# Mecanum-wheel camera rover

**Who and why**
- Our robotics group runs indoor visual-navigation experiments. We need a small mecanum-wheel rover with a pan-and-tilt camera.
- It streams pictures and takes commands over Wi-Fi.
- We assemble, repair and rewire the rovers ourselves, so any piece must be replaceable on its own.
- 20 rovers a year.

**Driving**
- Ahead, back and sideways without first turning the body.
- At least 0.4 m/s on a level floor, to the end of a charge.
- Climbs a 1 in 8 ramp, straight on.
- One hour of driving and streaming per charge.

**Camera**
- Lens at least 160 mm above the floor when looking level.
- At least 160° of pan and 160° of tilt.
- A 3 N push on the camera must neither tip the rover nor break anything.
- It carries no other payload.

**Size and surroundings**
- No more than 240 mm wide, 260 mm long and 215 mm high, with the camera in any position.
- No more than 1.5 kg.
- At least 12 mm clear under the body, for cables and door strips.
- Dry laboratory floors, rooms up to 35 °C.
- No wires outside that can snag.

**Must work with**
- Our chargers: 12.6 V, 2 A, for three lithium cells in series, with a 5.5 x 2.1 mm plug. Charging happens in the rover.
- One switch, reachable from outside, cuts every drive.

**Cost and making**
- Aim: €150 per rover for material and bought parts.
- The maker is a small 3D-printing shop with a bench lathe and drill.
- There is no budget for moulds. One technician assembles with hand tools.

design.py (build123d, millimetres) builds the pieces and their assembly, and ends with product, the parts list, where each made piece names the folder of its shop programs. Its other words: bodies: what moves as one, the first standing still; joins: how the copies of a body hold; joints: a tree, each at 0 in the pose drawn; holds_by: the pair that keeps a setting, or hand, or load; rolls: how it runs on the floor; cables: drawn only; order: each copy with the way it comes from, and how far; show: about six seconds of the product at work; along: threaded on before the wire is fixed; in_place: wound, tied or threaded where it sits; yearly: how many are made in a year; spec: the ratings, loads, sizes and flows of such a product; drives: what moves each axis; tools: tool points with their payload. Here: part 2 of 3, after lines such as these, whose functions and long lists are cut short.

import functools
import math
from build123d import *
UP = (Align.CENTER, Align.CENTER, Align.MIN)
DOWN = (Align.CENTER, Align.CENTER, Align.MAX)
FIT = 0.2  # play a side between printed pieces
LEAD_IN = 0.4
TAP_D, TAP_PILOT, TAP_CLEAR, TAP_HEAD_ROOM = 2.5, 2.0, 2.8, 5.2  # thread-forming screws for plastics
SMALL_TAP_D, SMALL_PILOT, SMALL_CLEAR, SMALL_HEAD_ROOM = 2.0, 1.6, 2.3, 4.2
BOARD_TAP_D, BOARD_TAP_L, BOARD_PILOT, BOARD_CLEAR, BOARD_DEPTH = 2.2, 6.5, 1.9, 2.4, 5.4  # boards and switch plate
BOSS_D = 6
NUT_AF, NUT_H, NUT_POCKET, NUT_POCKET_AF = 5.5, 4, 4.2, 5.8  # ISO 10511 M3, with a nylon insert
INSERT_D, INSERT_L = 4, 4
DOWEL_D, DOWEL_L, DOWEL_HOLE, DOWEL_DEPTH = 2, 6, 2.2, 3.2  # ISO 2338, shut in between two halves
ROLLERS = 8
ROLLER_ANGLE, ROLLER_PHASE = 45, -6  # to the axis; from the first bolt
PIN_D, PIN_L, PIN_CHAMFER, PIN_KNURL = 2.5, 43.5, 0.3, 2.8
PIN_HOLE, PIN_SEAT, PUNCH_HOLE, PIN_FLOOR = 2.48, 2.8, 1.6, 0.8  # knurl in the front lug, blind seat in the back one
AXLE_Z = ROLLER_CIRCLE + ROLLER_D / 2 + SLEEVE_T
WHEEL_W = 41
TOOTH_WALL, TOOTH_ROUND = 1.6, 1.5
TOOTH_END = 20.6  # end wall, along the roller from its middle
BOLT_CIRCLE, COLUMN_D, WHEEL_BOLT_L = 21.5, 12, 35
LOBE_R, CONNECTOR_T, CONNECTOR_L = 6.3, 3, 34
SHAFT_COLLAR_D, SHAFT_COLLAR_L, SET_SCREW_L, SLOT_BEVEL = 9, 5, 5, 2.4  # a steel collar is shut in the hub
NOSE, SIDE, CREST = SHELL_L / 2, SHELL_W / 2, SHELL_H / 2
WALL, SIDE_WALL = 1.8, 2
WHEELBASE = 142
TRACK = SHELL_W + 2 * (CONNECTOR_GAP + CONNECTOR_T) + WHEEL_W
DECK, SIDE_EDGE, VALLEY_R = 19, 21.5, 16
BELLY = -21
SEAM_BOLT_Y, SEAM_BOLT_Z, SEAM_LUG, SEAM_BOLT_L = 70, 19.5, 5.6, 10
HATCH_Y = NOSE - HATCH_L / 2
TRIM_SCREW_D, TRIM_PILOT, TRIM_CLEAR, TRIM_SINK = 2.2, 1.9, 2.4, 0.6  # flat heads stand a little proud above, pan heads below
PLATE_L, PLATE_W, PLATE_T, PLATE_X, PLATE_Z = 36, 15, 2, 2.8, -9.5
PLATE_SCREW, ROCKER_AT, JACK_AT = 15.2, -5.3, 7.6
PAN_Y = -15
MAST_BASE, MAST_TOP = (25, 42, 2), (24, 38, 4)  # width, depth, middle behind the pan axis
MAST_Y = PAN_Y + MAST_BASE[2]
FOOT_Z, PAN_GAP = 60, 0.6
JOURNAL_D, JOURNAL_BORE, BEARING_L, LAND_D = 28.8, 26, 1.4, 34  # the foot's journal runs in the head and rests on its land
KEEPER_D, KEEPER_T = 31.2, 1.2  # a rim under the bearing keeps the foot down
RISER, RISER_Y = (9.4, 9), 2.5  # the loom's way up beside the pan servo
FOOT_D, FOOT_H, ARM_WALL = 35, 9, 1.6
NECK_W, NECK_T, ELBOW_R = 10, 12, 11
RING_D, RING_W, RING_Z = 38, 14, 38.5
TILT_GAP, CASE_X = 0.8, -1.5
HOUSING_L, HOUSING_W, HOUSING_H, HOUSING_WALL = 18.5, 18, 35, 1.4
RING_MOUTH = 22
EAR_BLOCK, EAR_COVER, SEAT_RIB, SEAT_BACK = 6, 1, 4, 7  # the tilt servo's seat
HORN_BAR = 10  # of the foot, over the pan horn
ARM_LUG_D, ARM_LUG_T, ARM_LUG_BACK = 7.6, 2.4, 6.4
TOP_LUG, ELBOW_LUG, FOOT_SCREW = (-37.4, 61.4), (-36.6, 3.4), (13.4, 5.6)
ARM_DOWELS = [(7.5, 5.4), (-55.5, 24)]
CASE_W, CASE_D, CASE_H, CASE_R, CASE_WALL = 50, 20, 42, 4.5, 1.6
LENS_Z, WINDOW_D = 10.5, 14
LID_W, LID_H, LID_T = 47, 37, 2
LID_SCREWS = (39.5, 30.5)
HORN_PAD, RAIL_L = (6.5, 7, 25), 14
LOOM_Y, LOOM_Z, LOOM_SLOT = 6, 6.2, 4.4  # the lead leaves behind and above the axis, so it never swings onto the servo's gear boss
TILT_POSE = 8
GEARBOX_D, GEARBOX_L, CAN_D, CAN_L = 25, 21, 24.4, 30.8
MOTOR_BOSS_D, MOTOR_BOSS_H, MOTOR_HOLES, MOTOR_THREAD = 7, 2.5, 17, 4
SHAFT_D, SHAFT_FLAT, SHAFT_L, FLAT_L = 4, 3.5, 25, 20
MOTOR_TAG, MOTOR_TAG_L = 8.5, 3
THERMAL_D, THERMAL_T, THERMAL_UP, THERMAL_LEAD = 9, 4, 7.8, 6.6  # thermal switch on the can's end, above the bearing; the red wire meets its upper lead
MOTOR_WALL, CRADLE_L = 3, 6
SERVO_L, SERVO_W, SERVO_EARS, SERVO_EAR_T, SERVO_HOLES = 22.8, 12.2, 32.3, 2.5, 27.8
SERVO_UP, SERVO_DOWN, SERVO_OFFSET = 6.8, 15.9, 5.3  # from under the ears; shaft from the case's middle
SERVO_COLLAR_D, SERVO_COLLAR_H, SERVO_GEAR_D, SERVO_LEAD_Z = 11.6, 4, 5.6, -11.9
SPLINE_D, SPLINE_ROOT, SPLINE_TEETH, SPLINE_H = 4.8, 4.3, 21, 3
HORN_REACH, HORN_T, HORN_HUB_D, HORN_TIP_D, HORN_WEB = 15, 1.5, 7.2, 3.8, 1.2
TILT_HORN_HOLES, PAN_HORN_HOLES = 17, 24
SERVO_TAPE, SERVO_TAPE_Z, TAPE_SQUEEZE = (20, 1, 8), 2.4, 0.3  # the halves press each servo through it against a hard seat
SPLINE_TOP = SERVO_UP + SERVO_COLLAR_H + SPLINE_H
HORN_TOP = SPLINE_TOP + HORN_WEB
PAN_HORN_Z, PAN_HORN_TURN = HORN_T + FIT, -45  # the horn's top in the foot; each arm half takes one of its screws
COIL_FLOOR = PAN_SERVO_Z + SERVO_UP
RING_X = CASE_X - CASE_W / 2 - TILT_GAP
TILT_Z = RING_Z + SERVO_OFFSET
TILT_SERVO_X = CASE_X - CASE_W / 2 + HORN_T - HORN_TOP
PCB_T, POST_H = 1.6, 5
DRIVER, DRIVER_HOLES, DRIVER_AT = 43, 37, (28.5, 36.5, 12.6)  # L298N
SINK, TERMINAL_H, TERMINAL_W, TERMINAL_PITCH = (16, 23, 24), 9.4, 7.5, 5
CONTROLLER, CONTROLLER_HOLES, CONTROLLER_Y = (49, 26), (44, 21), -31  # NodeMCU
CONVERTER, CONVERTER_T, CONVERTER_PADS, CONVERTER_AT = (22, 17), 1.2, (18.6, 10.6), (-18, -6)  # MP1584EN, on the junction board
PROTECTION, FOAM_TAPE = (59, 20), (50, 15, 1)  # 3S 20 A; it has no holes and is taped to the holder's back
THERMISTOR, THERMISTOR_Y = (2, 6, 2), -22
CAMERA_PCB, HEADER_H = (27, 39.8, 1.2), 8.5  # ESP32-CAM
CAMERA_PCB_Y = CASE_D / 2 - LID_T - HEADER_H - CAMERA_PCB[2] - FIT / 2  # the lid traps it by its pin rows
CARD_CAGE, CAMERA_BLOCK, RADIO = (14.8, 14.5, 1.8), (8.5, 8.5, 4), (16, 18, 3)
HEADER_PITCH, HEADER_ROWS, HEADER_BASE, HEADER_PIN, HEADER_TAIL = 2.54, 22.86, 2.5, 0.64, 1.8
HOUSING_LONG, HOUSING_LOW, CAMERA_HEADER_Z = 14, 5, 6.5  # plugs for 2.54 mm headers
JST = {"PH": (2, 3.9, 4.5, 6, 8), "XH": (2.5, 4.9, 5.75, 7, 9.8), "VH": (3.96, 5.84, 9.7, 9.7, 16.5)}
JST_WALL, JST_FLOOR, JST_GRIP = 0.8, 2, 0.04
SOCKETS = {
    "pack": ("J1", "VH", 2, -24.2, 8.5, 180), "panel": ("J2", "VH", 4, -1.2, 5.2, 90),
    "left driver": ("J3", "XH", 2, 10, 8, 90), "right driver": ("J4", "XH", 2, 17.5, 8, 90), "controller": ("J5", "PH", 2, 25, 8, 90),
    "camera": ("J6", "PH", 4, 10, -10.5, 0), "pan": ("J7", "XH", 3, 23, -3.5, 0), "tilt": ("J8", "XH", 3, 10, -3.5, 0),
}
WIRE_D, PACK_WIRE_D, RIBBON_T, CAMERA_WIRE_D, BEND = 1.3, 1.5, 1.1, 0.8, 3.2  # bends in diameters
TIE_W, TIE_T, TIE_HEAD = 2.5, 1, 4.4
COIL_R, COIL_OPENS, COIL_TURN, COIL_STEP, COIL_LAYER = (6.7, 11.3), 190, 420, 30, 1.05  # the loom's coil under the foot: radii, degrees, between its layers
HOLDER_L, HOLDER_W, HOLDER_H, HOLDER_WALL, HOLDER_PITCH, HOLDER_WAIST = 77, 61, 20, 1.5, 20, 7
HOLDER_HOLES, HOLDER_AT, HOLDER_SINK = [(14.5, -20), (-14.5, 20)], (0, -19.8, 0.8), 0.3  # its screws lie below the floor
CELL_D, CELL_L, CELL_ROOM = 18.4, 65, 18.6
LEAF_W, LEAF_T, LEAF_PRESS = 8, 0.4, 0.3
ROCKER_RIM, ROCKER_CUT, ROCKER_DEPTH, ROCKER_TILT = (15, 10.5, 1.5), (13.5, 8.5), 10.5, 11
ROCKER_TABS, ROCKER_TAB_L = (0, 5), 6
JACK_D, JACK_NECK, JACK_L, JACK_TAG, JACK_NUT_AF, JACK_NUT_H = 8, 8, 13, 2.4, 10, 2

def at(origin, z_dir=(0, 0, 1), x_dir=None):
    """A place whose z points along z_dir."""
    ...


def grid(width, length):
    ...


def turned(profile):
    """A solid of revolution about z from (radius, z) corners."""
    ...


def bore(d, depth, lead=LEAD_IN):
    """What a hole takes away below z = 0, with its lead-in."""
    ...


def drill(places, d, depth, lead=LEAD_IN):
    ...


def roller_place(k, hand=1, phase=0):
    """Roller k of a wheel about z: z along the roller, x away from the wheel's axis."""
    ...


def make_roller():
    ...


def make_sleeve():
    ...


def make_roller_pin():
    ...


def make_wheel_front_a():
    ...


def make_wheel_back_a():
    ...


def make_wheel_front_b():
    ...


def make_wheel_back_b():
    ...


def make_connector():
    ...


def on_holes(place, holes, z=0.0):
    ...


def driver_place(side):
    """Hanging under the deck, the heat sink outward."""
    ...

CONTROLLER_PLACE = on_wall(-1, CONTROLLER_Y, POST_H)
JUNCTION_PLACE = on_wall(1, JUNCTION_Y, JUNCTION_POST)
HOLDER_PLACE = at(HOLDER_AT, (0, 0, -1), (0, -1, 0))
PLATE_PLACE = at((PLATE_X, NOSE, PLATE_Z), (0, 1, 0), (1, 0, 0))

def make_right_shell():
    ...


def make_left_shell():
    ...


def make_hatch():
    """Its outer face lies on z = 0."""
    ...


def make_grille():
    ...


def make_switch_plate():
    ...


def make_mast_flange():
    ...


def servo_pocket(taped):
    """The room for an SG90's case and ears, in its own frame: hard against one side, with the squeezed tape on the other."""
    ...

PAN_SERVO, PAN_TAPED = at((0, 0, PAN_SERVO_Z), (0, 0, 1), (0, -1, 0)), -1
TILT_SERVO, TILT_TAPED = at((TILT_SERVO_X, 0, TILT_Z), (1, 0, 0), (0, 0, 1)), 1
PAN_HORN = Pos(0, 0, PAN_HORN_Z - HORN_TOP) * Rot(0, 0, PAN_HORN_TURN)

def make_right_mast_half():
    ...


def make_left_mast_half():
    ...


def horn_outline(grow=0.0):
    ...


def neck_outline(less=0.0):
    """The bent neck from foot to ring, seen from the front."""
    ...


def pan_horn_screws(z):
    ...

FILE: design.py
@functools.cache
def tilt_arm():
    """Both halves as one, about the pan axis."""
    ring, ring_back = Plane((RING_X, 0, RING_Z), x_dir=(0, 1, 0), z_dir=(1, 0, 0)), RING_X - RING_W
    seat, covered, keeper = SERVO_L + 2.5 * FIT, TILT_SERVO_X + SERVO_EAR_T + FIT + EAR_COVER, -BEARING_L - FIT
    with BuildPart() as room:
        with BuildSketch(ring.offset(-ARM_WALL)):
            Circle(RING_D / 2 - ARM_WALL)
        extrude(amount=2 * ARM_WALL - RING_W)
        with BuildSketch(Plane.XZ):
            add(neck_outline(ARM_WALL))
        extrude(amount=NECK_T / 2 - ARM_WALL, both=True)
        with BuildSketch(ring.offset(-RING_W)):
            Rectangle(HOUSING_W - 2 * HOUSING_WALL, HOUSING_H - 2 * HOUSING_WALL)
        extrude(amount=HOUSING_WALL - HOUSING_L)
        with BuildSketch(ring.offset(-RING_W)):
            Rectangle(HOUSING_W - 2 * HOUSING_WALL, seat)
        extrude(amount=2 * ARM_WALL)
        with BuildSketch(ring.offset(-RING_W)):  # blocks hold the servo's ears
            with GridLocations(0, seat + EAR_BLOCK, 1, 2):
                Rectangle(HOUSING_W, EAR_BLOCK)
        extrude(amount=covered - ring_back, mode=Mode.SUBTRACT)
        with BuildSketch(Plane.YZ.offset(TILT_SERVO_X - SEAT_BACK)):  # a cheek in front carries the tape
            with Locations((0, RING_Z)):
                Rectangle(HOUSING_W / 2, seat, align=(Align.MAX, Align.CENTER))
        extrude(amount=SEAT_BACK + SERVO_UP - FIT, mode=Mode.SUBTRACT)
        with BuildSketch(Plane.YZ.offset(TILT_SERVO_X - SEAT_BACK)):  # two ribs behind are the hard seat; the lead passes between them
            with Locations((0, RING_Z)), GridLocations(0, seat - SEAT_RIB, 1, 2):
                Rectangle(HOUSING_W / 2, SEAT_RIB, align=(Align.MIN, Align.CENTER))
        extrude(amount=covered - TILT_SERVO_X + SEAT_BACK, mode=Mode.SUBTRACT)
        with Locations(at((ARM_DOWELS[1][0], 0, ARM_DOWELS[1][1] - 0.4), (0, 1, 0))):
            Cylinder(BOSS_D / 2, HOUSING_W, mode=Mode.SUBTRACT)
        with Locations(TILT_SERVO):
            add(servo_pocket(TILT_TAPED))
        with Locations(at((RING_X, 0, TILT_Z), (1, 0, 0))):
            Cylinder(RING_MOUTH / 2, 2 * ARM_WALL, align=DOWN)
        with BuildSketch():  # the loom rises from its coil on the front left
            Circle(JOURNAL_BORE / 2)
            with Locations(Rot(0, 0, PAN_HORN_TURN) * Pos(0, -HORN_BAR / 2)):
                Rectangle(FOOT_D, FOOT_D, align=(Align.CENTER, Align.MIN), mode=Mode.SUBTRACT)
        extrude(amount=FOOT_H - ARM_WALL)
        with BuildSketch(Plane.XY.offset(PAN_HORN_Z)):  # the horn comes up from below
            add(horn_outline(FIT), rotation=PAN_HORN_TURN)
        extrude(amount=-PAN_HORN_Z)
        Box(FOOT_D, SMALL_HEAD_ROOM + 2 * FIT, FOOT_H, rotation=(0, 0, PAN_HORN_TURN), align=DOWN)
        Cylinder(SMALL_HEAD_ROOM / 2 + FIT, PAN_HORN_Z + 2, align=UP)  # over the spline screw
    with BuildPart() as arm:
        Cylinder(FOOT_D / 2, FOOT_H, align=UP)
        add(turned([(JOURNAL_BORE / 2, 0), (JOURNAL_BORE / 2, keeper - KEEPER_T), (KEEPER_D / 2 - 0.3, keeper - KEEPER_T), (KEEPER_D / 2, keeper - KEEPER_T + 0.3),
                    (KEEPER_D / 2, keeper), (JOURNAL_D / 2, keeper), (JOURNAL_D / 2, 0)]))
        with BuildSketch(Plane.XZ):
            add(neck_outline())
        extrude(amount=NECK_T / 2, both=True)
        with BuildSketch(ring):
            Circle(RING_D / 2)
        extrude(amount=-RING_W)
        with BuildSketch(ring.offset(1 - RING_W)):
            RectangleRounded(HOUSING_W, HOUSING_H, 1.5)
            Circle(RING_D / 2 + 0.2, mode=Mode.INTERSECT)
        extrude(amount=-HOUSING_L - 1)
        with BuildSketch(Plane.XZ.offset(ARM_LUG_T)):
            with Locations(TOP_LUG, ELBOW_LUG):
                Circle(ARM_LUG_D / 2 - 0.4)
            with Locations((TOP_LUG[0], TOP_LUG[1] - ARM_LUG_D / 2)):
                SlotCenterToCenter(ARM_LUG_D, ARM_LUG_D - 0.4, rotation=90)
            x, z, r = *ELBOW_LUG, ARM_LUG_D / 2 - 0.4
            Polygon((x, z - r), (x + ELBOW_R + 2, z - r), (x + ELBOW_R + 2, z), (x, z + ELBOW_R + 2), (x - r, z + ELBOW_R + 2), (x - r, z), align=None)
        extrude(amount=-ARM_LUG_T - ARM_LUG_BACK + FIT)
        add(room.part, mode=Mode.SUBTRACT)
        drill(pan_horn_screws(PAN_HORN_Z), SMALL_PILOT, 5.2, 0.2)
    return arm.part


def arm_screws(y):
    return [at((x, y, z), (0, -1, 0)) for x, z in (TOP_LUG, ELBOW_LUG, FOOT_SCREW)]


def make_front_arm_half():
    with BuildPart() as half:
        add(tilt_arm())
        split(bisect_by=Plane.XZ, keep=Keep.TOP)
        with Locations(arm_screws(-ARM_LUG_T)[-1]):
            Cylinder(TAP_HEAD_ROOM / 2, FOOT_D, align=UP, mode=Mode.SUBTRACT)
        drill(arm_screws(-ARM_LUG_T), TAP_CLEAR, ARM_LUG_T, 0.2)
        drill([at((x, 0, z), (0, 1, 0)) for x, z in ARM_DOWELS], DOWEL_HOLE, DOWEL_DEPTH, 0.3)
    return half.part


def make_rear_arm_half():
    with BuildPart() as half:
        add(tilt_arm())
        split(bisect_by=Plane.XZ, keep=Keep.BOTTOM)
        drill(arm_screws(0), TAP_PILOT, ARM_LUG_BACK + 0.2, 0.3)
        drill([at((x, 0, z), (0, -1, 0)) for x, z in ARM_DOWELS], DOWEL_HOLE, DOWEL_DEPTH, 0.3)
    return half.part


TILT_HORN = at((TILT_SERVO_X - CASE_X, 0, 0), (1, 0, 0), (0, 0, 1))
CAMERA_PLACE = at((0, CAMERA_PCB_Y, 0), (0, -1, 0), (1, 0, 0))
LID_PLACE = at((0, CASE_D / 2 - LID_T, 0), (0, 1, 0), (1, 0, 0))


def horn_screws(x):
    return [at((x, 0, way * TILT_HORN_HOLES / 2), (-1, 0, 0)) for way in (-1, 1)]


def make_camera_case():
    """About the tilt axis, the lens toward -y. All inside it is."""
    back, floor, left = Plane.XZ.offset(-CASE_D / 2), CASE_WALL - CASE_D / 2, -CASE_W / 2
    with BuildPart() as case:
        with BuildSketch(back):
            RectangleRounded(CASE_W, CASE_H, CASE_R)
        extrude(amount=CASE_D)
        chamfer(case.faces().sort_by(Axis.Y)[0].edges(), 0.5)
        with BuildSketch(back):
            with Locations((0.7, 0)):
                RectangleRounded(CASE_W - 2 * CASE_WALL - 1.4, LID_H + 2 * FIT, 3)
            with Locations(*grid(*LID_SCREWS)):
                Rectangle(BOSS_D + 1.4, BOSS_D + 1, mode=Mode.SUBTRACT)
        extrude(amount=CASE_D - CASE_WALL, mode=Mode.SUBTRACT)
        with Locations((left, floor, 0)):  # pad behind the horn
            Box(HORN_PAD[0], HORN_PAD[1] / 2 - floor, HORN_PAD[2], align=(Align.MIN, Align.MIN, Align.CENTER))
        with Locations((0, floor, -LID_H / 2 - 0.5)), GridLocations(CAMERA_PCB[0] - 2, 0, 2, 1):  # rails under the board's edges end below its solder joints
            Box(2, CAMERA_PCB_Y - floor, RAIL_L, align=(Align.CENTER, Align.MIN, Align.MIN))
        with BuildSketch(back):  # seat for the ESP32-CAM, 27 x 40; the lid leaves its ends open as vents
            Rectangle(CAMERA_PCB[0] + 2 * FIT, CAMERA_PCB[1] + 2 * FIT)
        extrude(amount=CASE_D / 2 - CAMERA_PCB_Y, mode=Mode.SUBTRACT)
        with BuildSketch(back):
            RectangleRounded(LID_W + 2 * FIT, LID_H + 2 * FIT, 3)
        extrude(amount=LID_T, mode=Mode.SUBTRACT)
        drill(on_holes(LID_PLACE, grid(*LID_SCREWS)), TAP_PILOT, 7, 0.3)
        drill([at((0, -CASE_D / 2, LENS_Z), (0, -1, 0))], WINDOW_D, CASE_WALL, 0.3)
        with BuildSketch(Plane(TILT_HORN).offset(HORN_TOP)):
            add(horn_outline(FIT))
        extrude(amount=-HORN_T, mode=Mode.SUBTRACT)
        drill(horn_screws(left + HORN_T), SMALL_PILOT, HORN_PAD[0], 0.2)
        Cylinder(2.4, CASE_W, rotation=(0, 90, 0), mode=Mode.SUBTRACT)  # way for the horn screw and its driver
        with Locations((left, LOOM_Y - CAMERA_WIRE_D, LOOM_Z)):  # notch for the camera's cable; a tie behind it takes the pull
            Box(HORN_PAD[0], CASE_D, LOOM_SLOT, align=(Align.MIN, Align.MIN, Align.CENTER), mode=Mode.SUBTRACT)
    return case.part


def make_camera_lid():
    with BuildPart() as lid:
        with BuildSketch():
            RectangleRounded(LID_W, LID_H, 3)
        extrude(amount=LID_T)
        chamfer(lid.faces().sort_by(Axis.Z)[0].edges(), LEAD_IN)
        drill(on_holes(Pos(0, 0, LID_T), grid(*LID_SCREWS)), TAP_CLEAR, LID_T, 0.2)
    return lid.part


# ---------------------------------------------------------------- bought units
def make_gear_motor():
    """Its face lies on z = 0, the shaft points to +z."""
    end = -GEARBOX_L - CAN_L
    with BuildPart() as motor:
        add(turned([(0, end - 1.6), (3.2, end - 1.6), (3.2, end), (CAN_D / 2 - 0.8, end), (CAN_D / 2, end + 0.8), (CAN_D / 2, -GEARBOX_L), (GEARBOX_D / 2, -GEARBOX_L),
                    (GEARBOX_D / 2, -0.3), (GEARBOX_D / 2 - 0.3, 0), (MOTOR_BOSS_D / 2, 0), (MOTOR_BOSS_D / 2, MOTOR_BOSS_H), (0, MOTOR_BOSS_H)]))
        Cylinder(SHAFT_D / 2 + 0.03, 12, mode=Mode.SUBTRACT)
        with GridLocations(MOTOR_HOLES, 0, 2, 1):
            Cylinder(1.5, MOTOR_THREAD, align=DOWN, mode=Mode.SUBTRACT)
        with Locations((0, 0, end)), GridLocations(2 * MOTOR_TAG, 0, 2, 1):
            Box(0.5, 2, MOTOR_TAG_L, align=DOWN)
    return motor.part


def make_thermal_switch():
    """About the motor's axis and midway through its own thickness: y points up, x to the tag that the lower lead reaches."""
    tag, low, high = MOTOR_TAG - 0.3, 3.7, THERMAL_LEAD
    with BuildPart() as switch:
        with Locations((0, THERMAL_UP, 0)):
            Cylinder(THERMAL_D / 2, THERMAL_T)
        with BuildSketch():
            Polygon((0, high - 0.6), (MOTOR_TAG + 0.8, high - 0.6), (MOTOR_TAG + 0.8, high), (0, high), align=None)
            Polygon((0, low), (tag - 0.5, low), (tag - 0.5, 0), (tag, 0), (tag, low + 0.5), (0, low + 0.5), align=None)
        extrude(amount=1, both=True)
    return switch.part


def make_motor_shaft():
    with BuildPart() as shaft:
        with Locations((0, 0, SHAFT_L)):
            Cylinder(SHAFT_D / 2, SHAFT_L + 5.9, align=DOWN)
        chamfer(shaft.edges().group_by(Axis.Z)[-1], 0.3)
        with Locations((SHAFT_D / 2 - SHAFT_FLAT, 0, SHAFT_L)):
            Box(SHAFT_D, SHAFT_D, FLAT_L, align=(Align.MAX, Align.CENTER, Align.MAX), mode=Mode.SUBTRACT)
    return shaft.part


def make_servo_case():
    """The ears' underside lies on z = 0, the output on the z axis; the lead leaves toward +x."""
    with BuildPart() as case:
        with BuildSketch(Plane.XY.offset(-SERVO_DOWN)):
            with Locations((-SERVO_OFFSET, 0)):
                RectangleRounded(SERVO_L, SERVO_W, 0.6)
        extrude(amount=SERVO_DOWN + SERVO_UP)
        with BuildSketch():
            with Locations((-SERVO_OFFSET, 0)):
                RectangleRounded(SERVO_EARS, SERVO_W, 1)
                with GridLocations(SERVO_HOLES, 0, 2, 1):
                    Circle(1, mode=Mode.SUBTRACT)
        extrude(amount=SERVO_EAR_T)
        with BuildSketch(Plane.XY.offset(SERVO_UP)):
            Circle(SERVO_COLLAR_D / 2)
            with Locations((-SERVO_COLLAR_D / 2 - 0.8, 0)):
                Circle(SERVO_GEAR_D / 2)
        extrude(amount=SERVO_COLLAR_H)
        with Locations((0, 0, SERVO_UP + SERVO_COLLAR_H)):
            Cylinder(SPLINE_D / 2 + 0.05, 3, align=DOWN, mode=Mode.SUBTRACT)
    return case.part


def spline():
    with BuildSketch() as teeth:
        Polygon(*[Vector((SPLINE_ROOT, SPLINE_D)[k % 2] / 2, 0).rotate(Axis.Z, k * 180 / SPLINE_TEETH) for k in range(2 * SPLINE_TEETH)], align=None)
    return teeth.sketch


def make_servo_output():
    with BuildPart() as output:
        with Locations((0, 0, SPLINE_TOP - SPLINE_H + 0.4)):
            Cylinder(SPLINE_D / 2, 3.3, align=DOWN)
        with BuildSketch(Plane.XY.offset(SPLINE_TOP)):
            add(spline())
        extrude(amount=-SPLINE_H)
        with Locations((0, 0, SPLINE_TOP)):
            Cylinder(1, 4.6, align=DOWN, mode=Mode.SUBTRACT)
    return output.part


def make_servo_horn():
    low = SPLINE_TOP - SPLINE_H + 0.5
    with BuildPart() as horn:
        with BuildSketch(Plane.XY.offset(HORN_TOP)):
            add(horn_outline())
            with Locations(*[(way * holes / 2, 0) for way in (-1, 1) for holes in (TILT_HORN_HOLES, PAN_HORN_HOLES)]):
                Circle(1.05, mode=Mode.SUBTRACT)
            with Locations((-5.8, 0), (5.8, 0)):
                Circle(0.5, mode=Mode.SUBTRACT)
        extrude(amount=-HORN_T)
        with Locations((0, 0, low)):
            Cylinder(HORN_HUB_D / 2, HORN_TOP - low, align=UP)
            Cylinder(1.1, HORN_TOP, align=UP, mode=Mode.SUBTRACT)
        with BuildSketch(Plane.XY.offset(SPLINE_TOP)):
            add(spline())
        extrude(amount=-SPLINE_H, mode=Mode.SUBTRACT)
    return horn.part


def make_servo_tape():
    """It lies on y = 0, as thick as it is before the halves close."""
    with BuildPart() as tape:
        Box(*SERVO_TAPE, align=(Align.CENTER, Align.MIN, Align.CENTER))
    return tape.part


def make_shaft_collar():
    with BuildPart() as collar:
        Cylinder(SHAFT_COLLAR_D / 2, SHAFT_COLLAR_L, align=UP)
        Cylinder(SHAFT_D / 2 + 0.02, SHAFT_COLLAR_L, align=UP, mode=Mode.SUBTRACT)
        chamfer(collar.edges().filter_by(GeomType.CIRCLE), 0.3)
        with Locations(at((0, 0, SHAFT_COLLAR_L / 2), (-1, 0, 0))):
            Cylinder(1.5, SHAFT_COLLAR_D, align=UP, mode=Mode.SUBTRACT)
    return collar.part


def module(size, holes, parts=(), cans=(), thickness=PCB_T):
    """A bought board on z = 0, with parts (x, y, length, width, height) and cans (x, y, diameter, height) on top."""
    with BuildPart() as board:
        with BuildSketch():
            RectangleRounded(*size, 1)
            for hole in holes:
                with Locations(hole):
                    Circle(1.5, mode=Mode.SUBTRACT)
        extrude(amount=thickness)
        for x, y, *box in parts:
            with Locations((x, y, thickness)):
                Box(*box, align=UP)
        for x, y, d, height in cans:
            with Locations((x, y, thickness)):
                Cylinder(d / 2, height, align=UP)
    return board.part


def pin_row(pins, clipped=None):
    return [((k - (pins - 1) / 2) * HEADER_PITCH, 0) for k in range(pins) if k != clipped]


def header(x, y, z, pins, along=(1, 0), clipped=None):
    """A 2.54 mm pin header that stands on z; a clipped pin keys its plug."""
    with BuildPart() as strip:
        with Locations(at((x, y, z), (0, 0, 1), (*along, 0))):
            Box(pins * HEADER_PITCH, HEADER_BASE, HEADER_BASE, align=UP)
            with Locations(*pin_row(pins, clipped)):
                Box(HEADER_PIN, HEADER_PIN, HEADER_H, align=UP)
    return strip.part


def make_header_plug(poles, height, blanked=None):
    """It seats on a header's base at z = 0; its contacts grip the pins."""
    with BuildPart() as plug:
        Box(poles * HEADER_PITCH, HEADER_BASE, height, align=UP)
        with Locations(*pin_row(poles, blanked)):
            Box(HEADER_PIN - JST_GRIP, HEADER_PIN - JST_GRIP, HEADER_H, align=UP, mode=Mode.SUBTRACT)
    return plug.part


# L298N module, from its corner along the edge opposite the heat sink: 12 V, GND, 5 V (left free), then the inputs
DRIVER_POWER, DRIVER_OUT, DRIVER_INPUTS = (-17.5, 7), (-4, 17.5), (-18, -8.3)
CAMERA_ROW = ["IO4", "IO2", "IO14", "IO15", "IO13", "IO12", "GND", "5V"]  # the ESP32-CAM's left header, from below
SIGNAL_KEY, SUPPLY_KEY, CAMERA_KEY = 0, 3, CAMERA_ROW.index("IO2")  # the clipped pins, which this robot doesn't use


def make_driver_board():
    diodes = [(x, way * 16.5, 2.6, 4.5, 2) for x in (4, 7.5, 11, 14) for way in (-1, 1)]
    jumpers = [(DRIVER_INPUTS[0] + HEADER_PITCH / 2, DRIVER_INPUTS[1] + way * 2.55 * HEADER_PITCH, 2 * HEADER_PITCH, 2.4, HEADER_H) for way in (-1, 1)]  # on the enable pins
    with BuildPart() as board:
        add(module((DRIVER, DRIVER), grid(DRIVER_HOLES, DRIVER_HOLES), [*diodes, *jumpers, (-7, 0, 6, 6.5, 2.3)], [(-7, -8.5, 7, 9), (-7, 8.5, 7, 9)]))
        add(header(*DRIVER_INPUTS, PCB_T, 4, (0, 1)))
    return board.part


def make_driver_heat_sink():
    """With the L298N in front of it."""
    root = DRIVER / 2 - SINK[0]
    with BuildPart() as sink:
        with BuildSketch(Plane.XY.offset(PCB_T)):
            with Locations((root, 0)):
                Rectangle(3, SINK[1], align=(Align.MIN, Align.CENTER))
                with GridLocations(0, (SINK[1] - 1.5) / 5, 1, 6):
                    Rectangle(SINK[0], 1.5, align=(Align.MIN, Align.CENTER))
        extrude(amount=SINK[2])
        with Locations((root, 0, PCB_T)):
            Box(4.5, 20, 14, align=(Align.MAX, Align.CENTER, Align.MIN))
            Box(1.6, 20, 21, align=(Align.MAX, Align.CENTER, Align.MIN))
    return sink.part


def make_driver_terminals():
    blocks = [(3, at((*DRIVER_POWER, PCB_T), x_dir=(0, 1, 0))), (2, at((*DRIVER_OUT, PCB_T))), (2, at((DRIVER_OUT[0], -DRIVER_OUT[1], PCB_T), x_dir=(-1, 0, 0)))]
    with BuildPart() as terminals:
        for poles, place in blocks:
            with Locations(place):
                Box(poles * TERMINAL_PITCH, TERMINAL_W, TERMINAL_H, align=UP)
                with GridLocations(TERMINAL_PITCH, 0, poles, 1):
                    with Locations((0, 0, TERMINAL_H)):
                        Cylinder(1.7, 2, align=DOWN, mode=Mode.SUBTRACT)
                    with Locations((0, TERMINAL_W / 2, 4)):
                        Box(3, 2, 3, mode=Mode.SUBTRACT)
    return terminals.part


def make_controller_board():
    with BuildPart() as board:
        add(module(CONTROLLER, grid(*CONTROLLER_HOLES), [(-21.8, 0, 5.4, 7.5, 2.6), (-11, 2, 5, 5, 1), (-5, -4, 3.5, 6.5, 1.7), (-17, -7, 4, 3, 2), (-17, 7, 4, 3, 2), (12.5, 0, 24, 15, 0.8)]))
        for way, key in ((-1, SIGNAL_KEY), (1, SUPPLY_KEY)):
            add(header(0, way * HEADER_ROWS / 2, PCB_T, 15, clipped=key))
    return board.part


def make_controller_shield():
    with BuildPart() as shield:
        with Locations((9, 0, PCB_T + 0.8)):
            Box(15, 12, 2.4, align=UP)
        chamfer(shield.faces().sort_by(Axis.Z)[-1].edges(), 0.3)
    return shield.part


def make_converter_board():
    return module(CONVERTER, [], [(3.5, 2.5, 7, 7, 2.8), (-4, 2, 5, 6, 1.5), (2.5, -5, 4.3, 2.6, 2), (-4, -5, 3.2, 1.6, 1.4)], thickness=CONVERTER_T)


def make_chip(*size):
    """A part that lies flat on the junction board."""
    with BuildPart() as chip:
        Box(*size, align=UP)
    return chip.part


def make_protection_board():
    return module(PROTECTION, [], [*[(x, 3.5, 6.5, 6, 2) for x in (-17, -9.5, -2, 5.5)], *[(x, -4, 3, 1.6, 1.1) for x in (-14, -6, 2)], (15, 0, 3.2, 6.4, 0.7)])


def make_foam_tape():
    with BuildPart() as tape:
        Box(*FOAM_TAPE, align=DOWN)
    return tape.part


def make_thermistor():
    with BuildPart() as bead:
        Box(*THERMISTOR, align=UP)
        chamfer(bead.edges().group_by(Axis.Z)[-1], 0.5)
    return bead.part


def make_cable_tie():
    """Drawn tight round four cores that run along z, side by side along x."""
    cores = 4 * CAMERA_WIRE_D
    with BuildPart() as tie:
        with BuildSketch():
            SlotOverall(cores + 2 * TIE_T, CAMERA_WIRE_D + 2 * TIE_T)
            with Locations((-cores / 2 - TIE_T / 2, 0)):
                Rectangle(TIE_HEAD, CAMERA_WIRE_D + 2 * TIE_T, align=(Align.MAX, Align.CENTER))
            SlotOverall(cores, CAMERA_WIRE_D, mode=Mode.SUBTRACT)
        extrude(amount=TIE_W)
    return tie.part


def make_camera_board():
    """ESP32-CAM: its front lies on z = 0, radio and headers behind."""
    width, height, thickness = CAMERA_PCB
    with BuildPart() as board:
        with Locations(Rot(0, 180, 0)):
            add(module((width, height), [], [(0, -7, 18, 25.5, 0.8), (0, -4, *RADIO), (0, 14, 6, 4, 2)], thickness=thickness))
            for way, key in ((-1, None), (1, CAMERA_KEY)):
                add(header(way * HEADER_ROWS / 2, CAMERA_HEADER_Z, thickness, 8, (0, 1), key))
        with Locations((0, CAMERA_HEADER_Z, 0)), GridLocations(HEADER_ROWS, HEADER_PITCH, 2, 8):  # the headers' solder joints
            Cone(0.9, HEADER_PIN / 2, HEADER_TAIL, align=UP)
        with Locations((0, -7, 0)):
            Box(19, 5, 2, align=UP)  # socket for the camera's ribbon
    return board.part


def make_card_cage():
    with BuildPart() as cage:
        with Locations((0, LENS_Z + 0.5, 0)):
            Box(*CARD_CAGE, align=UP)
    return cage.part


def make_camera_module():
    with BuildPart() as camera:
        with Locations((0, LENS_Z, CARD_CAGE[2])):
            Box(*CAMERA_BLOCK, align=UP)
            Cylinder(3.4, CAMERA_BLOCK[2] + 0.6, align=UP)
        with Locations((0, LENS_Z, CARD_CAGE[2] + CAMERA_BLOCK[2] + 0.6)):
            Cone(1, 2, 0.8, align=DOWN, mode=Mode.SUBTRACT)
    return camera.part


def make_camera_ribbon():
    with BuildPart() as ribbon:
        with Locations((0, LENS_Z - CAMERA_BLOCK[1] / 2, 2)):
            Box(6, 12, 0.3, align=(Align.CENTER, Align.MAX, Align.MIN))
    return ribbon.part


CELL_ROWS = [(-HOLDER_PITCH, -1), (0, 1), (HOLDER_PITCH, -1)]  # every other cell is turned round
CELL_Z = HOLDER_WALL + CELL_ROOM / 2
EYELETS = [at((side * HOLDER_L / 2, y, CELL_Z), (side, 0, 0)) for y, _ in CELL_ROWS for side in (-1, 1)]


def make_holder_tray():
    with BuildPart() as tray:
        Box(HOLDER_L, HOLDER_W, HOLDER_H, align=UP)
        fillet(tray.edges().filter_by(Axis.Z), 1)
        with Locations((0, 0, HOLDER_WALL)):
            Box(HOLDER_L - 2 * HOLDER_WALL, HOLDER_W - 2.2, HOLDER_H, align=UP, mode=Mode.SUBTRACT)
            with GridLocations(0, HOLDER_PITCH, 1, 2):  # ribs part the cells
                Box(CELL_L, 1, CELL_ROOM / 2 + 2, align=UP)
        with Locations((0, 0, HOLDER_WAIST)):  # room for fingers
            Box(HOLDER_L / 2, 2 * HOLDER_W, HOLDER_H, align=UP, mode=Mode.SUBTRACT)
        drill(on_holes(Pos(0, 0, HOLDER_WALL), HOLDER_HOLES), 3.2, HOLDER_WALL, 1.2)
        drill(EYELETS, 2.4, HOLDER_WALL)
    return tray.part


def make_holder_contacts():
    """A leaf presses on each end of each cell; two links put the cells in series."""
    back, apex, top = HOLDER_L / 2 - HOLDER_WALL, CELL_L / 2 - LEAF_PRESS, HOLDER_H - 2
    with BuildPart() as leaf:
        with BuildSketch(Plane.XZ):
            with BuildLine():
                FilletPolyline((back - LEAF_T / 2, CELL_Z - 5), (back - LEAF_T / 2, top), (back - 2.6, top), (apex + LEAF_T / 2, CELL_Z), (apex + 1.8, CELL_Z - 4), radius=1)
            trace(line_width=LEAF_T)
        extrude(amount=LEAF_W / 2, both=True)
    with BuildPart() as contacts:
        with Locations(*[Location((0, y, 0), (0, 0, turn)) for y, _ in CELL_ROWS for turn in (0, 180)]):
            add(leaf.part)
        with Locations(*[(side * (back - LEAF_T / 2), side * HOLDER_PITCH / 2, CELL_Z) for side in (-1, 1)]):
            Box(LEAF_T, HOLDER_PITCH, LEAF_W)
        with Locations(*EYELETS):
            add(bore(2.4, HOLDER_WALL + LEAF_T / 2))
    return contacts.part


def make_cell():
    r, top = CELL_D / 2, CELL_L - 1.2
    return turned([(0, 0), (r - 0.4, 0), (r, 0.5), (r, top - 0.5), (r - 0.4, top), (3.3, top), (3.3, CELL_L), (0, CELL_L)])


def make_switch_housing():
    """Its rim seats on z = 0."""
    length, width = ROCKER_CUT
    with BuildPart() as housing:
        Box(*ROCKER_RIM, align=UP)
        fillet(housing.edges().filter_by(Axis.Z), 1)
        chamfer(housing.faces().sort_by(Axis.Z)[-1].edges(), 0.5)
        Box(length - 0.3, width - 0.3, ROCKER_DEPTH, align=DOWN)
        with BuildSketch(Plane.XZ):  # snap wedges
            end = length / 2 - 0.2
            Polygon((end, -PLATE_T), (end, -7), (end + 0.6, -PLATE_T - 0.2), (end + 0.6, -PLATE_T), align=None)
            mirror(about=Plane.YZ)
        extrude(amount=1.9, both=True)
        with Locations((0, 0, -4)):
            Box(length - 2.3, width - 1.7, ROCKER_DEPTH, align=UP, mode=Mode.SUBTRACT)
        with Locations(at((0, 0, ROCKER_RIM[2] / 2), (0, 1, 0))):
            Cylinder(0.65, width - 0.8, mode=Mode.SUBTRACT)
        with Locations(*[(x, 0, -ROCKER_DEPTH) for x in ROCKER_TABS]):
            Box(0.8, 2.8, ROCKER_TAB_L, align=DOWN)
    return housing.part


def make_switch_rocker():
    """About its pivot."""
    r, slope, top = ROCKER_CUT[0] / 2 - 1.3, math.tan(math.radians(ROCKER_TILT)), ROCKER_RIM[2] / 2 + 0.3
    with BuildPart() as rocker:
        with BuildSketch(Plane.XZ):
            Circle(r)
            Polygon((0, top), (-r, top + r * slope), (-r, -2), (r, -2), (r, top + r * slope), align=None, mode=Mode.INTERSECT)
        extrude(amount=ROCKER_CUT[1] / 2 - 1, both=True)
        Cylinder(0.6, ROCKER_CUT[1] - 0.9, rotation=(90, 0, 0))
    return rocker.part


def make_charging_socket():
    """For a 5.5 x 2.1 plug; its flange seats on z = 0."""
    with BuildPart() as socket:
        add(turned([(0, -JACK_NECK - 1), (3.25, -JACK_NECK - 1), (3.25, -JACK_NECK), (JACK_D / 2, -JACK_NECK), (JACK_D / 2, 0), (5, 0), (5, 2), (2.85, 2), (2.85, -7), (1, -7), (1, 0), (0, 0.5)]))
        with Locations((0, 0, -JACK_NECK - 1)), GridLocations(2 * JACK_TAG, 0, 2, 1):
            Box(0.4, 2, JACK_L - JACK_NECK - 1, align=DOWN)
    return socket.part


def make_socket(series, poles):
    """A shrouded JST header; it stands on z = 0, its pins along x."""
    pitch, ends, width, height, _ = JST[series]
    row = (poles - 1) * pitch
    with BuildPart() as socket:
        Box(row + ends, width, height, align=UP)
        with Locations((0, 0, JST_FLOOR)):
            Box(row + ends - 2 * JST_WALL, width - 2 * JST_WALL, height, align=UP, mode=Mode.SUBTRACT)
            with GridLocations(row, 0, 2, 1):  # keyways
                Box(1.4, width, height, align=(Align.CENTER, Align.MIN, Align.MIN), mode=Mode.SUBTRACT)
    return socket.part


def make_plug(series, poles):
    pitch, ends, width, _, mated = JST[series]
    row, thickness = (poles - 1) * pitch, width - 2 * JST_WALL + JST_GRIP
    with BuildPart() as plug:
        with BuildSketch(Plane.XY.offset(JST_FLOOR)):
            Rectangle(row + ends - 2 * JST_WALL, thickness)
            with GridLocations(row, 0, 2, 1):  # keys
                Rectangle(1, width / 2, align=(Align.CENTER, Align.MIN))
        extrude(amount=mated - JST_FLOOR)
        with Locations((0, 0, mated)):
            Box(row + ends, thickness, 1, align=DOWN)
    return plug.part


# ---------------------------------------------------------------- fasteners
def recessed(profile, d, top):
    """A screw with a cross recess."""
    with BuildPart() as screw:
        add(turned(profile))
        with BuildSketch(Plane.XY.offset(top)):
            Rectangle(d, d / 4)
            Rectangle(d / 4, d)
        extrude(amount=-d / 2.2, mode=Mode.SUBTRACT)
    return screw.part


def make_tapping_screw(d, length):
    r, head, top = d / 2, 0.95 * d, 0.83 * d
    return recessed([(0, -length), (r / 5, -length), (r, 0.8 * d - length), (r, 0), (head, 0), (head, 0.5 * top), (0.9 * head, 0.8 * top), (0.68 * head, top), (0, top)], d, top)


def make_pan_screw(d, length, head_d, top):
    r, head = d / 2, head_d / 2
    return recessed([(0, -length), (0.76 * r, -length), (r, 0.12 * d - length), (r, 0), (head, 0), (head, 0.45 * top), (0.85 * head, 0.8 * top), (0.58 * head, top), (0, top)], d, top)


def make_wood_screw(d, length):
    return recessed([(0, -length), (0.1, -length), (d / 2, 1.2 * d - length), (d / 2, -d / 2), (d, 0), (0, 0)], d, 0)


def keyed(profile, across_flats):
    """A screw with a hexagon socket at z = 0."""
    with BuildPart() as screw:
        add(turned(profile))
        with BuildSketch():
            RegularPolygon(across_flats / 2, 6, major_radius=False)
        extrude(amount=-1.3, mode=Mode.SUBTRACT)
    return screw.part


def make_countersunk_screw(length):
    return keyed([(0, -length), (1.2, -length), (1.5, 0.3 - length), (1.5, -1.86), (3.36, 0), (0, 0)], 2)

def make_set_screw():
    return keyed([(0, -SET_SCREW_L), (1.15, -SET_SCREW_L), (1.5, 0.35 - SET_SCREW_L), (1.5, 0), (0, 0)], 1.5)


def make_nut(d, across_flats, height):
    with BuildPart() as nut:
        with BuildSketch():
            RegularPolygon(across_flats / 2, 6, major_radius=False)
            Circle(d / 2, mode=Mode.SUBTRACT)
        extrude(amount=height)
    return nut.part


def make_lock_nut():
    metal = 0.6 * NUT_H
    with BuildPart() as nut:
        add(make_nut(3, NUT_AF, metal))
        add(turned([(1.5, metal), (2.6, metal), (2.6, NUT_H - 0.4), (2.2, NUT_H), (1.5, NUT_H)]))
    return nut.part


def make_insert():
    return turned([(1.5, 0), (1.5, -INSERT_L), (INSERT_D / 2, -INSERT_L), (INSERT_D / 2, 0)])


def make_dowel():
    with BuildPart() as dowel:
        Cylinder(DOWEL_D / 2, DOWEL_L, align=UP)
        chamfer(dowel.edges().filter_by(GeomType.CIRCLE), 0.2)
    return dowel.part


# ---------------------------------------------------------------- where everything stands
BODY = Pos(0, 0, AXLE_Z)
MAST = BODY * Pos(0, PAN_Y, DECK)
ARM = MAST * Pos(0, 0, FOOT_Z)
HEAD = ARM * Pos(CASE_X, 0, TILT_Z) * Rot(-TILT_POSE, 0, 0)
PLATE = BODY * PLATE_PLACE * Pos(0, 0, PLATE_T)
HOLDER = BODY * HOLDER_PLACE
ROCKER_PIVOT = PLATE * Pos(ROCKER_AT, 0, ROCKER_RIM[2] / 2)

# Name, side, end, hand and turn of each wheel. Seen from above, the top rollers form an X, with a lever of 156.5 to turn on the spot.
# With left and right wheels changed over they would form a diamond, with a lever of only 14.5.
CORNERS = [("front right", 1, -1, 1, 112), ("rear left", -1, 1, 1, 95), ("front left", -1, -1, -1, 73), ("rear right", 1, 1, -1, 32)]
WHEELS = [BODY * at((side * TRACK / 2, end * WHEELBASE / 2, 0), (side, 0, 0), Vector(0, -1, 0).rotate(Axis.X, -turn)) for _, side, end, _, turn in CORNERS]
MOTORS = [BODY * at((side * (SIDE - MOTOR_WALL), end * WHEELBASE / 2, 0), (side, 0, 0), (0, side, 0)) for _, side, end, *_ in CORNERS]
THERMAL_SWITCHES = [BODY * at((side * (SIDE - MOTOR_WALL - GEARBOX_L - CAN_L - THERMAL_T / 2), end * WHEELBASE / 2, 0), (-end, 0, 0), (0, -end, 0)) for _, side, end, *_ in CORNERS]
CONNECTORS = [wheel * Pos(0, 0, -WHEEL_W / 2 - CONNECTOR_T) for wheel in WHEELS]
ROLLER_PLACES = [wheel * roller_place(k, corner[3], ROLLER_PHASE) for wheel, corner in zip(WHEELS, CORNERS) for k in range(ROLLERS)]
DRIVERS = [BODY * driver_place(side) for side in (-1, 1)]
SERVOS = [MAST * PAN_SERVO, ARM * TILT_SERVO]
OUTPUTS = [ARM * PAN_HORN, HEAD * TILT_HORN]
SERVO_TAPES = [servo * Pos(-SERVO_OFFSET, side * SERVO_W / 2, SERVO_TAPE_Z) * Rot(0, 0, 90 - side * 90) for servo, side in zip(SERVOS, (PAN_TAPED, TILT_TAPED))]
FLIP = Rot(180, 0, 0)
TURN = Rot(0, 0, 180)  # the controller's USB socket is reached with the pack unplugged
PIN_SHIFT = Pos(0, 0, PIN_L / 2 + PIN_FLOOR - TOOTH_END - TOOTH_WALL)
THERMISTOR_AT = (-HOLDER_PITCH, THERMISTOR_Y, HOLDER_AT[2])
TIE_X = CASE_WALL + 1.4 - CASE_W / 2
SOCKET_PLACES = {name: JUNCTION_PLACE * Pos(x, y, PCB_T) * Rot(0, 0, turn) for name, (*_, x, y, turn) in SOCKETS.items()}
SOCKET_KINDS = sorted({(series, poles) for _, series, poles, *_ in SOCKETS.values()})
DRIVER_PLUGS = {side: driver_place(side) * Pos(*DRIVER_INPUTS, PCB_T + HEADER_BASE) * Rot(0, 0, 90) for side in (-1, 1)}
SIGNAL_PLUG = CONTROLLER_PLACE * TURN * Pos(0, -HEADER_ROWS / 2, PCB_T + HEADER_BASE)
SUPPLY_PLUG = CONTROLLER_PLACE * TURN * Pos(-5.5 * HEADER_PITCH, HEADER_ROWS / 2, PCB_T + HEADER_BASE)
CAMERA_PLUG = CAMERA_PLACE * Rot(0, 180, 0) * Pos(HEADER_ROWS / 2, CAMERA_HEADER_Z, CAMERA_PCB[2] + HEADER_BASE) * Rot(0, 0, 90)


def sockets(*kind):
    return [BODY * place for name, place in SOCKET_PLACES.items() if SOCKETS[name][1:3] == kind]


# ---------------------------------------------------------------- wiring
def point(place, *local):
    return [round(v, 3) for v in (place * Pos(*local or (0, 0, 0))).position]


def toward(place, *local):
    return [round(v, 4) for v in (place * Pos(*local or (0, 0, 1))).position - place.position]


def cable(d, colour, chassis, arm=(), camera=()):
    """A cable through its corners, each given in its own body's frame, and bent round them."""
    frames = (("chassis", BODY, chassis), ("arm", ARM, arm), ("camera", HEAD, camera))
    corners = [(body, (frame * Pos(*corner)).position) for body, frame, way in frames for corner in way]
    ways = [(b - a).normalized() for (_, a), (_, b) in zip(corners, corners[1:])]
    through = [(*corners[0], ways[0])]
    for (body, corner), come, go in zip(corners[1:], ways, ways[1:]):
        half, r = math.radians(come.get_angle(go)) / 2, BEND * d
        middle = corner + (go - come).normalized() * r * (1 / math.cos(half) - 1)
        ends = [(body, corner - come * r * math.tan(half), come), (body, corner + go * r * math.tan(half), go)]
        through += [ends[0], (body, middle, (come + go).normalized()), ends[1]] if half > 0.5 else ends
    through.append((*corners[-1], ways[-1]))
    return {"d": d, "finish": f"{colour} rubber", "through": [[body, [round(v, 2) for v in p], [round(v, 3) for v in way]] for body, p, way in through]}


PASS_X, PASS_Y = 32.2, 21.4  # wires pass round the holder's rear corners, clear of the heat sinks
TERMINAL_Z, MOTOR_WIRE_Z, MOTOR_TAG_X = DRIVER_AT[2] - PCB_T - 4, 14, SIDE - MOTOR_WALL - GEARBOX_L - CAN_L - 1.8
PAD_Z, BACK_Z, HOOP_Z, LOOP_Z = HOLDER_AT[2] + FOAM_TAPE[2] + PCB_T, 5.7, 8.3, 10.3  # on and over the holder's back
PIN_X, PIN_Z = SIDE_WALL + POST_H + PCB_T + HEADER_BASE + HOUSING_LONG - SIDE, HEADER_ROWS / 2
PAN_LEAD = (PAN_SERVO * Pos(SERVO_L / 2 - SERVO_OFFSET, 0, SERVO_LEAD_Z)).position + Vector(0, PAN_Y, DECK)
TILT_LEAD = (TILT_SERVO * Pos(SERVO_L / 2 - SERVO_OFFSET, 0, SERVO_LEAD_Z)).position
COIL_Z, NECK_X, NECK_BEND, RING_LOOP_X, RING_LOOP_R = COIL_FLOOR - FOOT_Z + 1.7, -34.6, 14, -31.2, 9.4


def polar(r, degrees):
    return r * math.cos(math.radians(degrees)), r * math.sin(math.radians(degrees))


def plug(name, along, d):
    """Out of a plug of the junction board to the first bend; along: in pitches from its middle."""
    pitch, *_, mated = JST[SOCKETS[name][1]]
    x, y, z = (SOCKET_PLACES[name] * Pos(along * pitch, 0, mated)).position
    return [(x, y, z), (x - BEND * d - 0.1, y, z)]


def stack_way(name, along, d, y, z):
    """From a plug into the stack of wires beside the holder, which it joins at y and z, and on to the corner."""
    return [*plug(name, along, d), (PASS_X, y, z), (PASS_X, PASS_Y, z)]


def motor_wires(side, end):
    """From a bridge's terminal over the can: black to its tag, red to the thermal switch before the other tag."""
    x, mouth = DRIVER_AT[0] + DRIVER_OUT[0], DRIVER_AT[1] + end * (DRIVER_OUT[1] + TERMINAL_W / 2 - 2)
    inner, outer, near, far = x - TERMINAL_PITCH / 2, x + TERMINAL_PITCH / 2, WHEELBASE / 2 - MOTOR_TAG, WHEELBASE / 2 + MOTOR_TAG
    if end > 0:
        ways = [(inner, 60.4, TERMINAL_Z), (14, near, 12.5)], [(outer, 60.4, TERMINAL_Z), (22, near, 14.8)]
    else:
        ways = ([(inner, 12, TERMINAL_Z), (x, 4, MOTOR_WIRE_Z), (x, -46, MOTOR_WIRE_Z), (14, -near, 12.5)],
                [(outer, 12, TERMINAL_Z), (outer, 4, MOTOR_WIRE_Z), (outer, -50, MOTOR_WIRE_Z), (22, -near, 14.5)])
    return [cable(WIRE_D, colour, [(side * a, b, c) for a, b, c in [(start, mouth, TERMINAL_Z), *way, (MOTOR_TAG_X, end * tag, 13), (MOTOR_TAG_X, end * tag, low)]])
            for colour, start, way, tag, low in (("red", inner, ways[0], near, THERMAL_LEAD - 0.2), ("black", outer, ways[1], far, 0.8))]


def driver_wire(colour, side, pole):
    """Behind the holder, and up between the drivers to a power terminal."""
    name, joins, z = ("left driver", 3, -2.1) if side < 0 else ("right driver", 14, -4.9)
    x, y, z = 2.2 * side + 1.5 * (0.5 - pole), DRIVER_AT[1] - side * (DRIVER_POWER[1] + (1 - pole) * TERMINAL_PITCH), z - 1.4 * pole
    mouth = side * (DRIVER_AT[0] + DRIVER_POWER[0] - TERMINAL_W / 2 + 2)
    leaves = [(x, PASS_Y, z)] if side < 0 else [(12, PASS_Y, z), (x, y, z)]
    return cable(WIRE_D, colour, [*stack_way(name, pole - 0.5, WIRE_D, joins, z), *leaves, (x, y, TERMINAL_Z), (mouth, y, TERMINAL_Z)])


def panel_wire(colour, d, pole, x, *end):
    """Under the drivers to the switch plate: between the rear motors to the switch, under one of them to the socket."""
    z = -7.7 - 1.55 * pole
    return cable(d, colour, [*stack_way("panel", pole - 1.5, d, -5, z), (23, PASS_Y, z), *[(PLATE_X + x, *corner) for corner in end]])


def controller_wire(colour, pole):
    z, y, lane = 0.7 - 1.2 * pole, CONTROLLER_Y + (6 + pole) * HEADER_PITCH, PIN_X + BEND * RIBBON_T + 0.1
    return cable(RIBBON_T, colour, [*stack_way("controller", pole - 0.5, RIBBON_T, 14.5, z), (-PASS_X, PASS_Y, z), (lane, y, z), (lane, y, -PIN_Z), (PIN_X, y, -PIN_Z)])


def signal_ribbon(colour, side, pins, z, way, lane):
    """From a driver's plug round the holder's left rear corner to four pins of the controller."""
    x, y, top = (DRIVER_PLUGS[side] * Pos(0, 0, HOUSING_LONG)).position
    pin_y = CONTROLLER_Y + pins * HEADER_PITCH
    return cable(RIBBON_T, colour, [(x, y, top), (x, y, z), *[(*corner, z) for corner in way], (way[-1][0], 4, PIN_Z - 3), (lane, -8, PIN_Z), (lane, pin_y, PIN_Z), (PIN_X, pin_y, PIN_Z)])


def holder_wire(colour, d, cell, end, way, pad):
    """From the eyelet at one end of a cell up the holder's end, and over its back to a pad of the protection board."""
    y = HOLDER_AT[1] + end * (HOLDER_L + d) / 2
    corners = [(corner[0], y, corner[1]) if len(corner) == 2 else corner for corner in way]
    return cable(d, colour, [(cell * HOLDER_PITCH, y, HOLDER_AT[2] - CELL_Z), *corners, (*pad, PAD_Z)])


def pack_wire(colour, along, x, y):
    """A loop over the protection board lets the pack be plugged outside the shell."""
    start, out = plug("pack", along, PACK_WIRE_D)
    return cable(PACK_WIRE_D, colour, [start, out, (*out[:2], LOOP_Z), (x, out[1], LOOP_Z), (x, y, LOOP_Z), (14, y, LOOP_Z), (25, y, PAD_Z)])


def mast_way(name, pole, core, d, x, y, z):
    """One core of a lead, from its pole through the mast's door to where it turns upward; cores that change places cross before the door."""
    return [*plug(name, pole, d), (MAST_BASE[0], PAN_Y + y + core * d, z + (core - pole) * d), (x, PAN_Y + y + core * d, z)]


def pan_wire(colour, core):
    x, y = core * RIBBON_T, PAN_LEAD.Y - 3.8
    return cable(RIBBON_T, colour, [*mast_way("pan", core, core, RIBBON_T, x, 10, 3.5), (x, PAN_Y + 9 + x, 11), (x, y + 2, DECK + 14), (x, y, DECK + 27), (x, y, PAN_LEAD.Z), (x, PAN_LEAD.Y, PAN_LEAD.Z)])


def gimbal_wire(colour, name, pole, core, d, layer, in_ring, camera=()):
    """Up beside the pan servo, in a loose coil that winds and unwinds with the pan, then up into the foot and through the neck."""
    step, out, y = core * d, layer * COIL_LAYER, -0.2 - layer * COIL_LAYER
    radius = lambda turn: out + COIL_R[0] + (COIL_R[1] - COIL_R[0]) * min(1, turn / COIL_OPENS)
    height = lambda turn: step + COIL_Z + (FOOT_H / 2 - COIL_Z) * max(0, turn - COIL_TURN) / 90
    coil = [(*polar(radius(turn), -turn), height(turn)) for turn in range(COIL_STEP, COIL_TURN + 91, COIL_STEP)]
    fixed, riser = 360 // COIL_STEP, mast_way(name, pole, core, d, radius(0), RISER_Y + 1, 3.5 + 3 * layer)
    mast = [*riser, (*riser[-1][:2], DECK + FOOT_Z + height(0)), *[(a, PAN_Y + b, DECK + FOOT_Z + c) for a, b, c in coil[:fixed]]]
    elbow = [polar((NECK_BEND - step) / math.cos(math.radians(15)), turn) for turn in (255, 225, 195)]
    neck = [(0.5 - radius(COIL_TURN), y, FOOT_H / 2 + step), *[(NECK_X + NECK_BEND + a, y, FOOT_H / 2 + NECK_BEND + b) for a, b in elbow]]
    return cable(d, colour, mast, [*coil[fixed:], *neck, (NECK_X + step, y, 23), *in_ring], camera)


def tilt_wire(colour, core):
    step, beside = core * RIBBON_T, SERVO_W / 2 + 0.75
    x, top = TILT_LEAD.X + step, TILT_LEAD.Z + 3.6
    behind = [(NECK_X + step, beside + 0.5, 25), (NECK_X + step, beside, 42 + step), (x, beside, 42 + step)]
    return gimbal_wire(colour, "tilt", core, core, RIBBON_T, 0, [*behind, (x, beside, top), (x, -0.2, top), (x, -0.2, TILT_LEAD.Z)])


def camera_wire(colour, pole, core, pin):
    """A loose bow in the front of the ring wraps over the servo's collar as the camera looks up."""
    step = core * CAMERA_WIRE_D
    x, z, pin_z = RING_LOOP_X + step, LOOM_Z + step, CAMERA_HEADER_Z + pin_row(len(CAMERA_ROW))[CAMERA_ROW.index(pin)][0]
    bow = [(x - 1.7, -8.5, 24.8), (x, -14.6, 32), (x, -15.4, 41), (x, -13, 47.6)]
    wrap = [(x - CASE_X, *polar(RING_LOOP_R, turn)) for turn in (150, 118, 86)]
    tail_y, tail_x = CAMERA_PCB_Y + CAMERA_PCB[2] + HEADER_BASE + HOUSING_LOW - 1.5, -(HEADER_ROWS + HEADER_BASE) / 2
    lane = tail_x - BEND * CAMERA_WIRE_D - 0.1  # the supply's cores rise one behind the other, between the lid's boss and the plug
    leaves, turns, y = {"5V": (lane - 0.6, lane, tail_y), "GND": (lane, lane, tail_y - 1.5)}.get(pin, (TIE_X + TIE_W + 1, tail_x - 1.5, tail_y))
    return gimbal_wire(colour, "camera", pole, core, CAMERA_WIRE_D, 1, bow, [*wrap, (x - CASE_X, LOOM_Y, z), (leaves, LOOM_Y, z), (turns, y, pin_z), (tail_x, y, pin_z)])


CABLES = [
    *[wire for side in (-1, 1) for end in (-1, 1) for wire in motor_wires(side, end)],
    holder_wire("red", PACK_WIRE_D, -1, 1, [(-17.8, -3), (-17.8, BACK_Z), (-17.8, 11, BACK_Z), (-24.5, 2, BACK_Z), (-24.5, -37, BACK_Z)], (-24.5, -40.5)),
    holder_wire("yellow", WIRE_D, 0, 1, [(-16, -9), (-16, BACK_Z), (-16, -37, BACK_Z)], (-16, -40.5)),
    holder_wire("blue", WIRE_D, 0, -1, [(-0.9, -4), (-0.9, HOOP_Z), (-0.9, -49.3, HOOP_Z)], (-0.9, -49.3)),
    holder_wire("black", PACK_WIRE_D, 1, -1, [(0.9, -7), (0.9, HOOP_Z), (0.9, -49.3, HOOP_Z)], (0.9, -49.3)),
    cable(RIBBON_T, "white", [(THERMISTOR_AT[0], *corner) for corner in ((THERMISTOR_Y - THERMISTOR[1] / 2, HOLDER_AT[2] + 1), (-37, BACK_Z), (-40.5, PAD_Z))]),
    pack_wire("red", -0.5, -22, -57.2), pack_wire("black", 0.5, -18, -55.4),
    *[panel_wire("red", PACK_WIRE_D, pole, ROCKER_AT + tab, (36, PLATE_Z), (NOSE + PLATE_T - ROCKER_DEPTH - ROCKER_TAB_L, PLATE_Z)) for pole, tab in enumerate(ROCKER_TABS)],
    *[panel_wire(colour, WIRE_D, pole, JACK_AT + tag, (55, -13.6), (77, -13.6), (NOSE + PLATE_T - JACK_L + 1, PLATE_Z - 1)) for colour, pole, tag in (("black", 2, -JACK_TAG), ("red", 3, JACK_TAG))],
    *[driver_wire(colour, side, pole) for side in (-1, 1) for colour, pole in (("red", 0), ("black", 1))],
    controller_wire("black", 0), controller_wire("orange", 1),
    signal_ribbon("green", -1, 1.5, -9.3, [(-37, 22)], -31.2), signal_ribbon("blue", 1, -4.5, -11.3, [(-24, 27), (-34.8, 19)], -29.4),
    *[lead(colour, core) for lead in (pan_wire, tilt_wire) for colour, core in (("orange", -1), ("red", 0), ("brown", 1))],
    camera_wire("yellow", -1.5, -1.5, "IO14"), camera_wire("red", -0.5, 1.5, "5V"), camera_wire("black", 0.5, 0.5, "GND"), camera_wire("white", 1.5, -0.5, "IO15"),
]

if __name__ == "__main__":
    roller, sleeve, pin, connector = make_roller(), make_sleeve(), make_roller_pin(), make_connector()
    front_a, back_a, front_b, back_b = make_wheel_front_a(), make_wheel_back_a(), make_wheel_front_b(), make_wheel_back_b()
    motor, shaft, servo, output, horn = make_gear_motor(), make_motor_shaft(), make_servo_case(), make_servo_output(), make_servo_horn()
    driver, sink, terminals, cell = make_driver_board(), make_driver_heat_sink(), make_driver_terminals(), make_cell()
    cover_screw, board_screw, horn_screw = make_tapping_screw(TAP_D, 8), make_tapping_screw(BOARD_TAP_D, BOARD_TAP_L), make_tapping_screw(SMALL_TAP_D, 6)
    wheel_bolt, seam_bolt, spline_screw = make_pan_screw(3, WHEEL_BOLT_L, 5.6, 2.4), make_pan_screw(3, SEAM_BOLT_L, 5.6, 2.4), make_pan_screw(2, 5, 4, 1.6)
    flat_screw, sunk_screw, set_screw, shaft_collar = make_countersunk_screw(6), make_wood_screw(TAP_D, 8), make_set_screw(), make_shaft_collar()
    nut, insert, dowel, mast_screw, trim_screw = make_lock_nut(), make_insert(), make_dowel(), make_tapping_screw(SMALL_TAP_D, 8), make_wood_screw(TRIM_SCREW_D, 8)
    servo_tape, driver_plug, thermal_switch = make_servo_tape(), make_header_plug(4, HOUSING_LONG), make_thermal_switch()
    jst_socket, jst_plug = {kind: make_socket(*kind) for kind in SOCKET_KINDS}, {kind: make_plug(*kind) for kind in SOCKET_KINDS}
    assembly = Compound(children=[
        BODY * make_left_shell(),  # Left shell-1
        BODY * make_right_shell(),  # Right shell-1
        BODY * Pos(0, HATCH_Y, BELLY) * make_hatch(),  # Hatch-1
        BODY * make_grille(),  # Grille-1
        BODY * PLATE_PLACE * make_switch_plate(),  # Switch plate-1
        BODY * Pos(0, MAST_Y, DECK) * make_mast_flange(),  # Mast flange-1
        MAST * make_left_mast_half(),  # Left mast half-1
        MAST * make_right_mast_half(),  # Right mast half-1
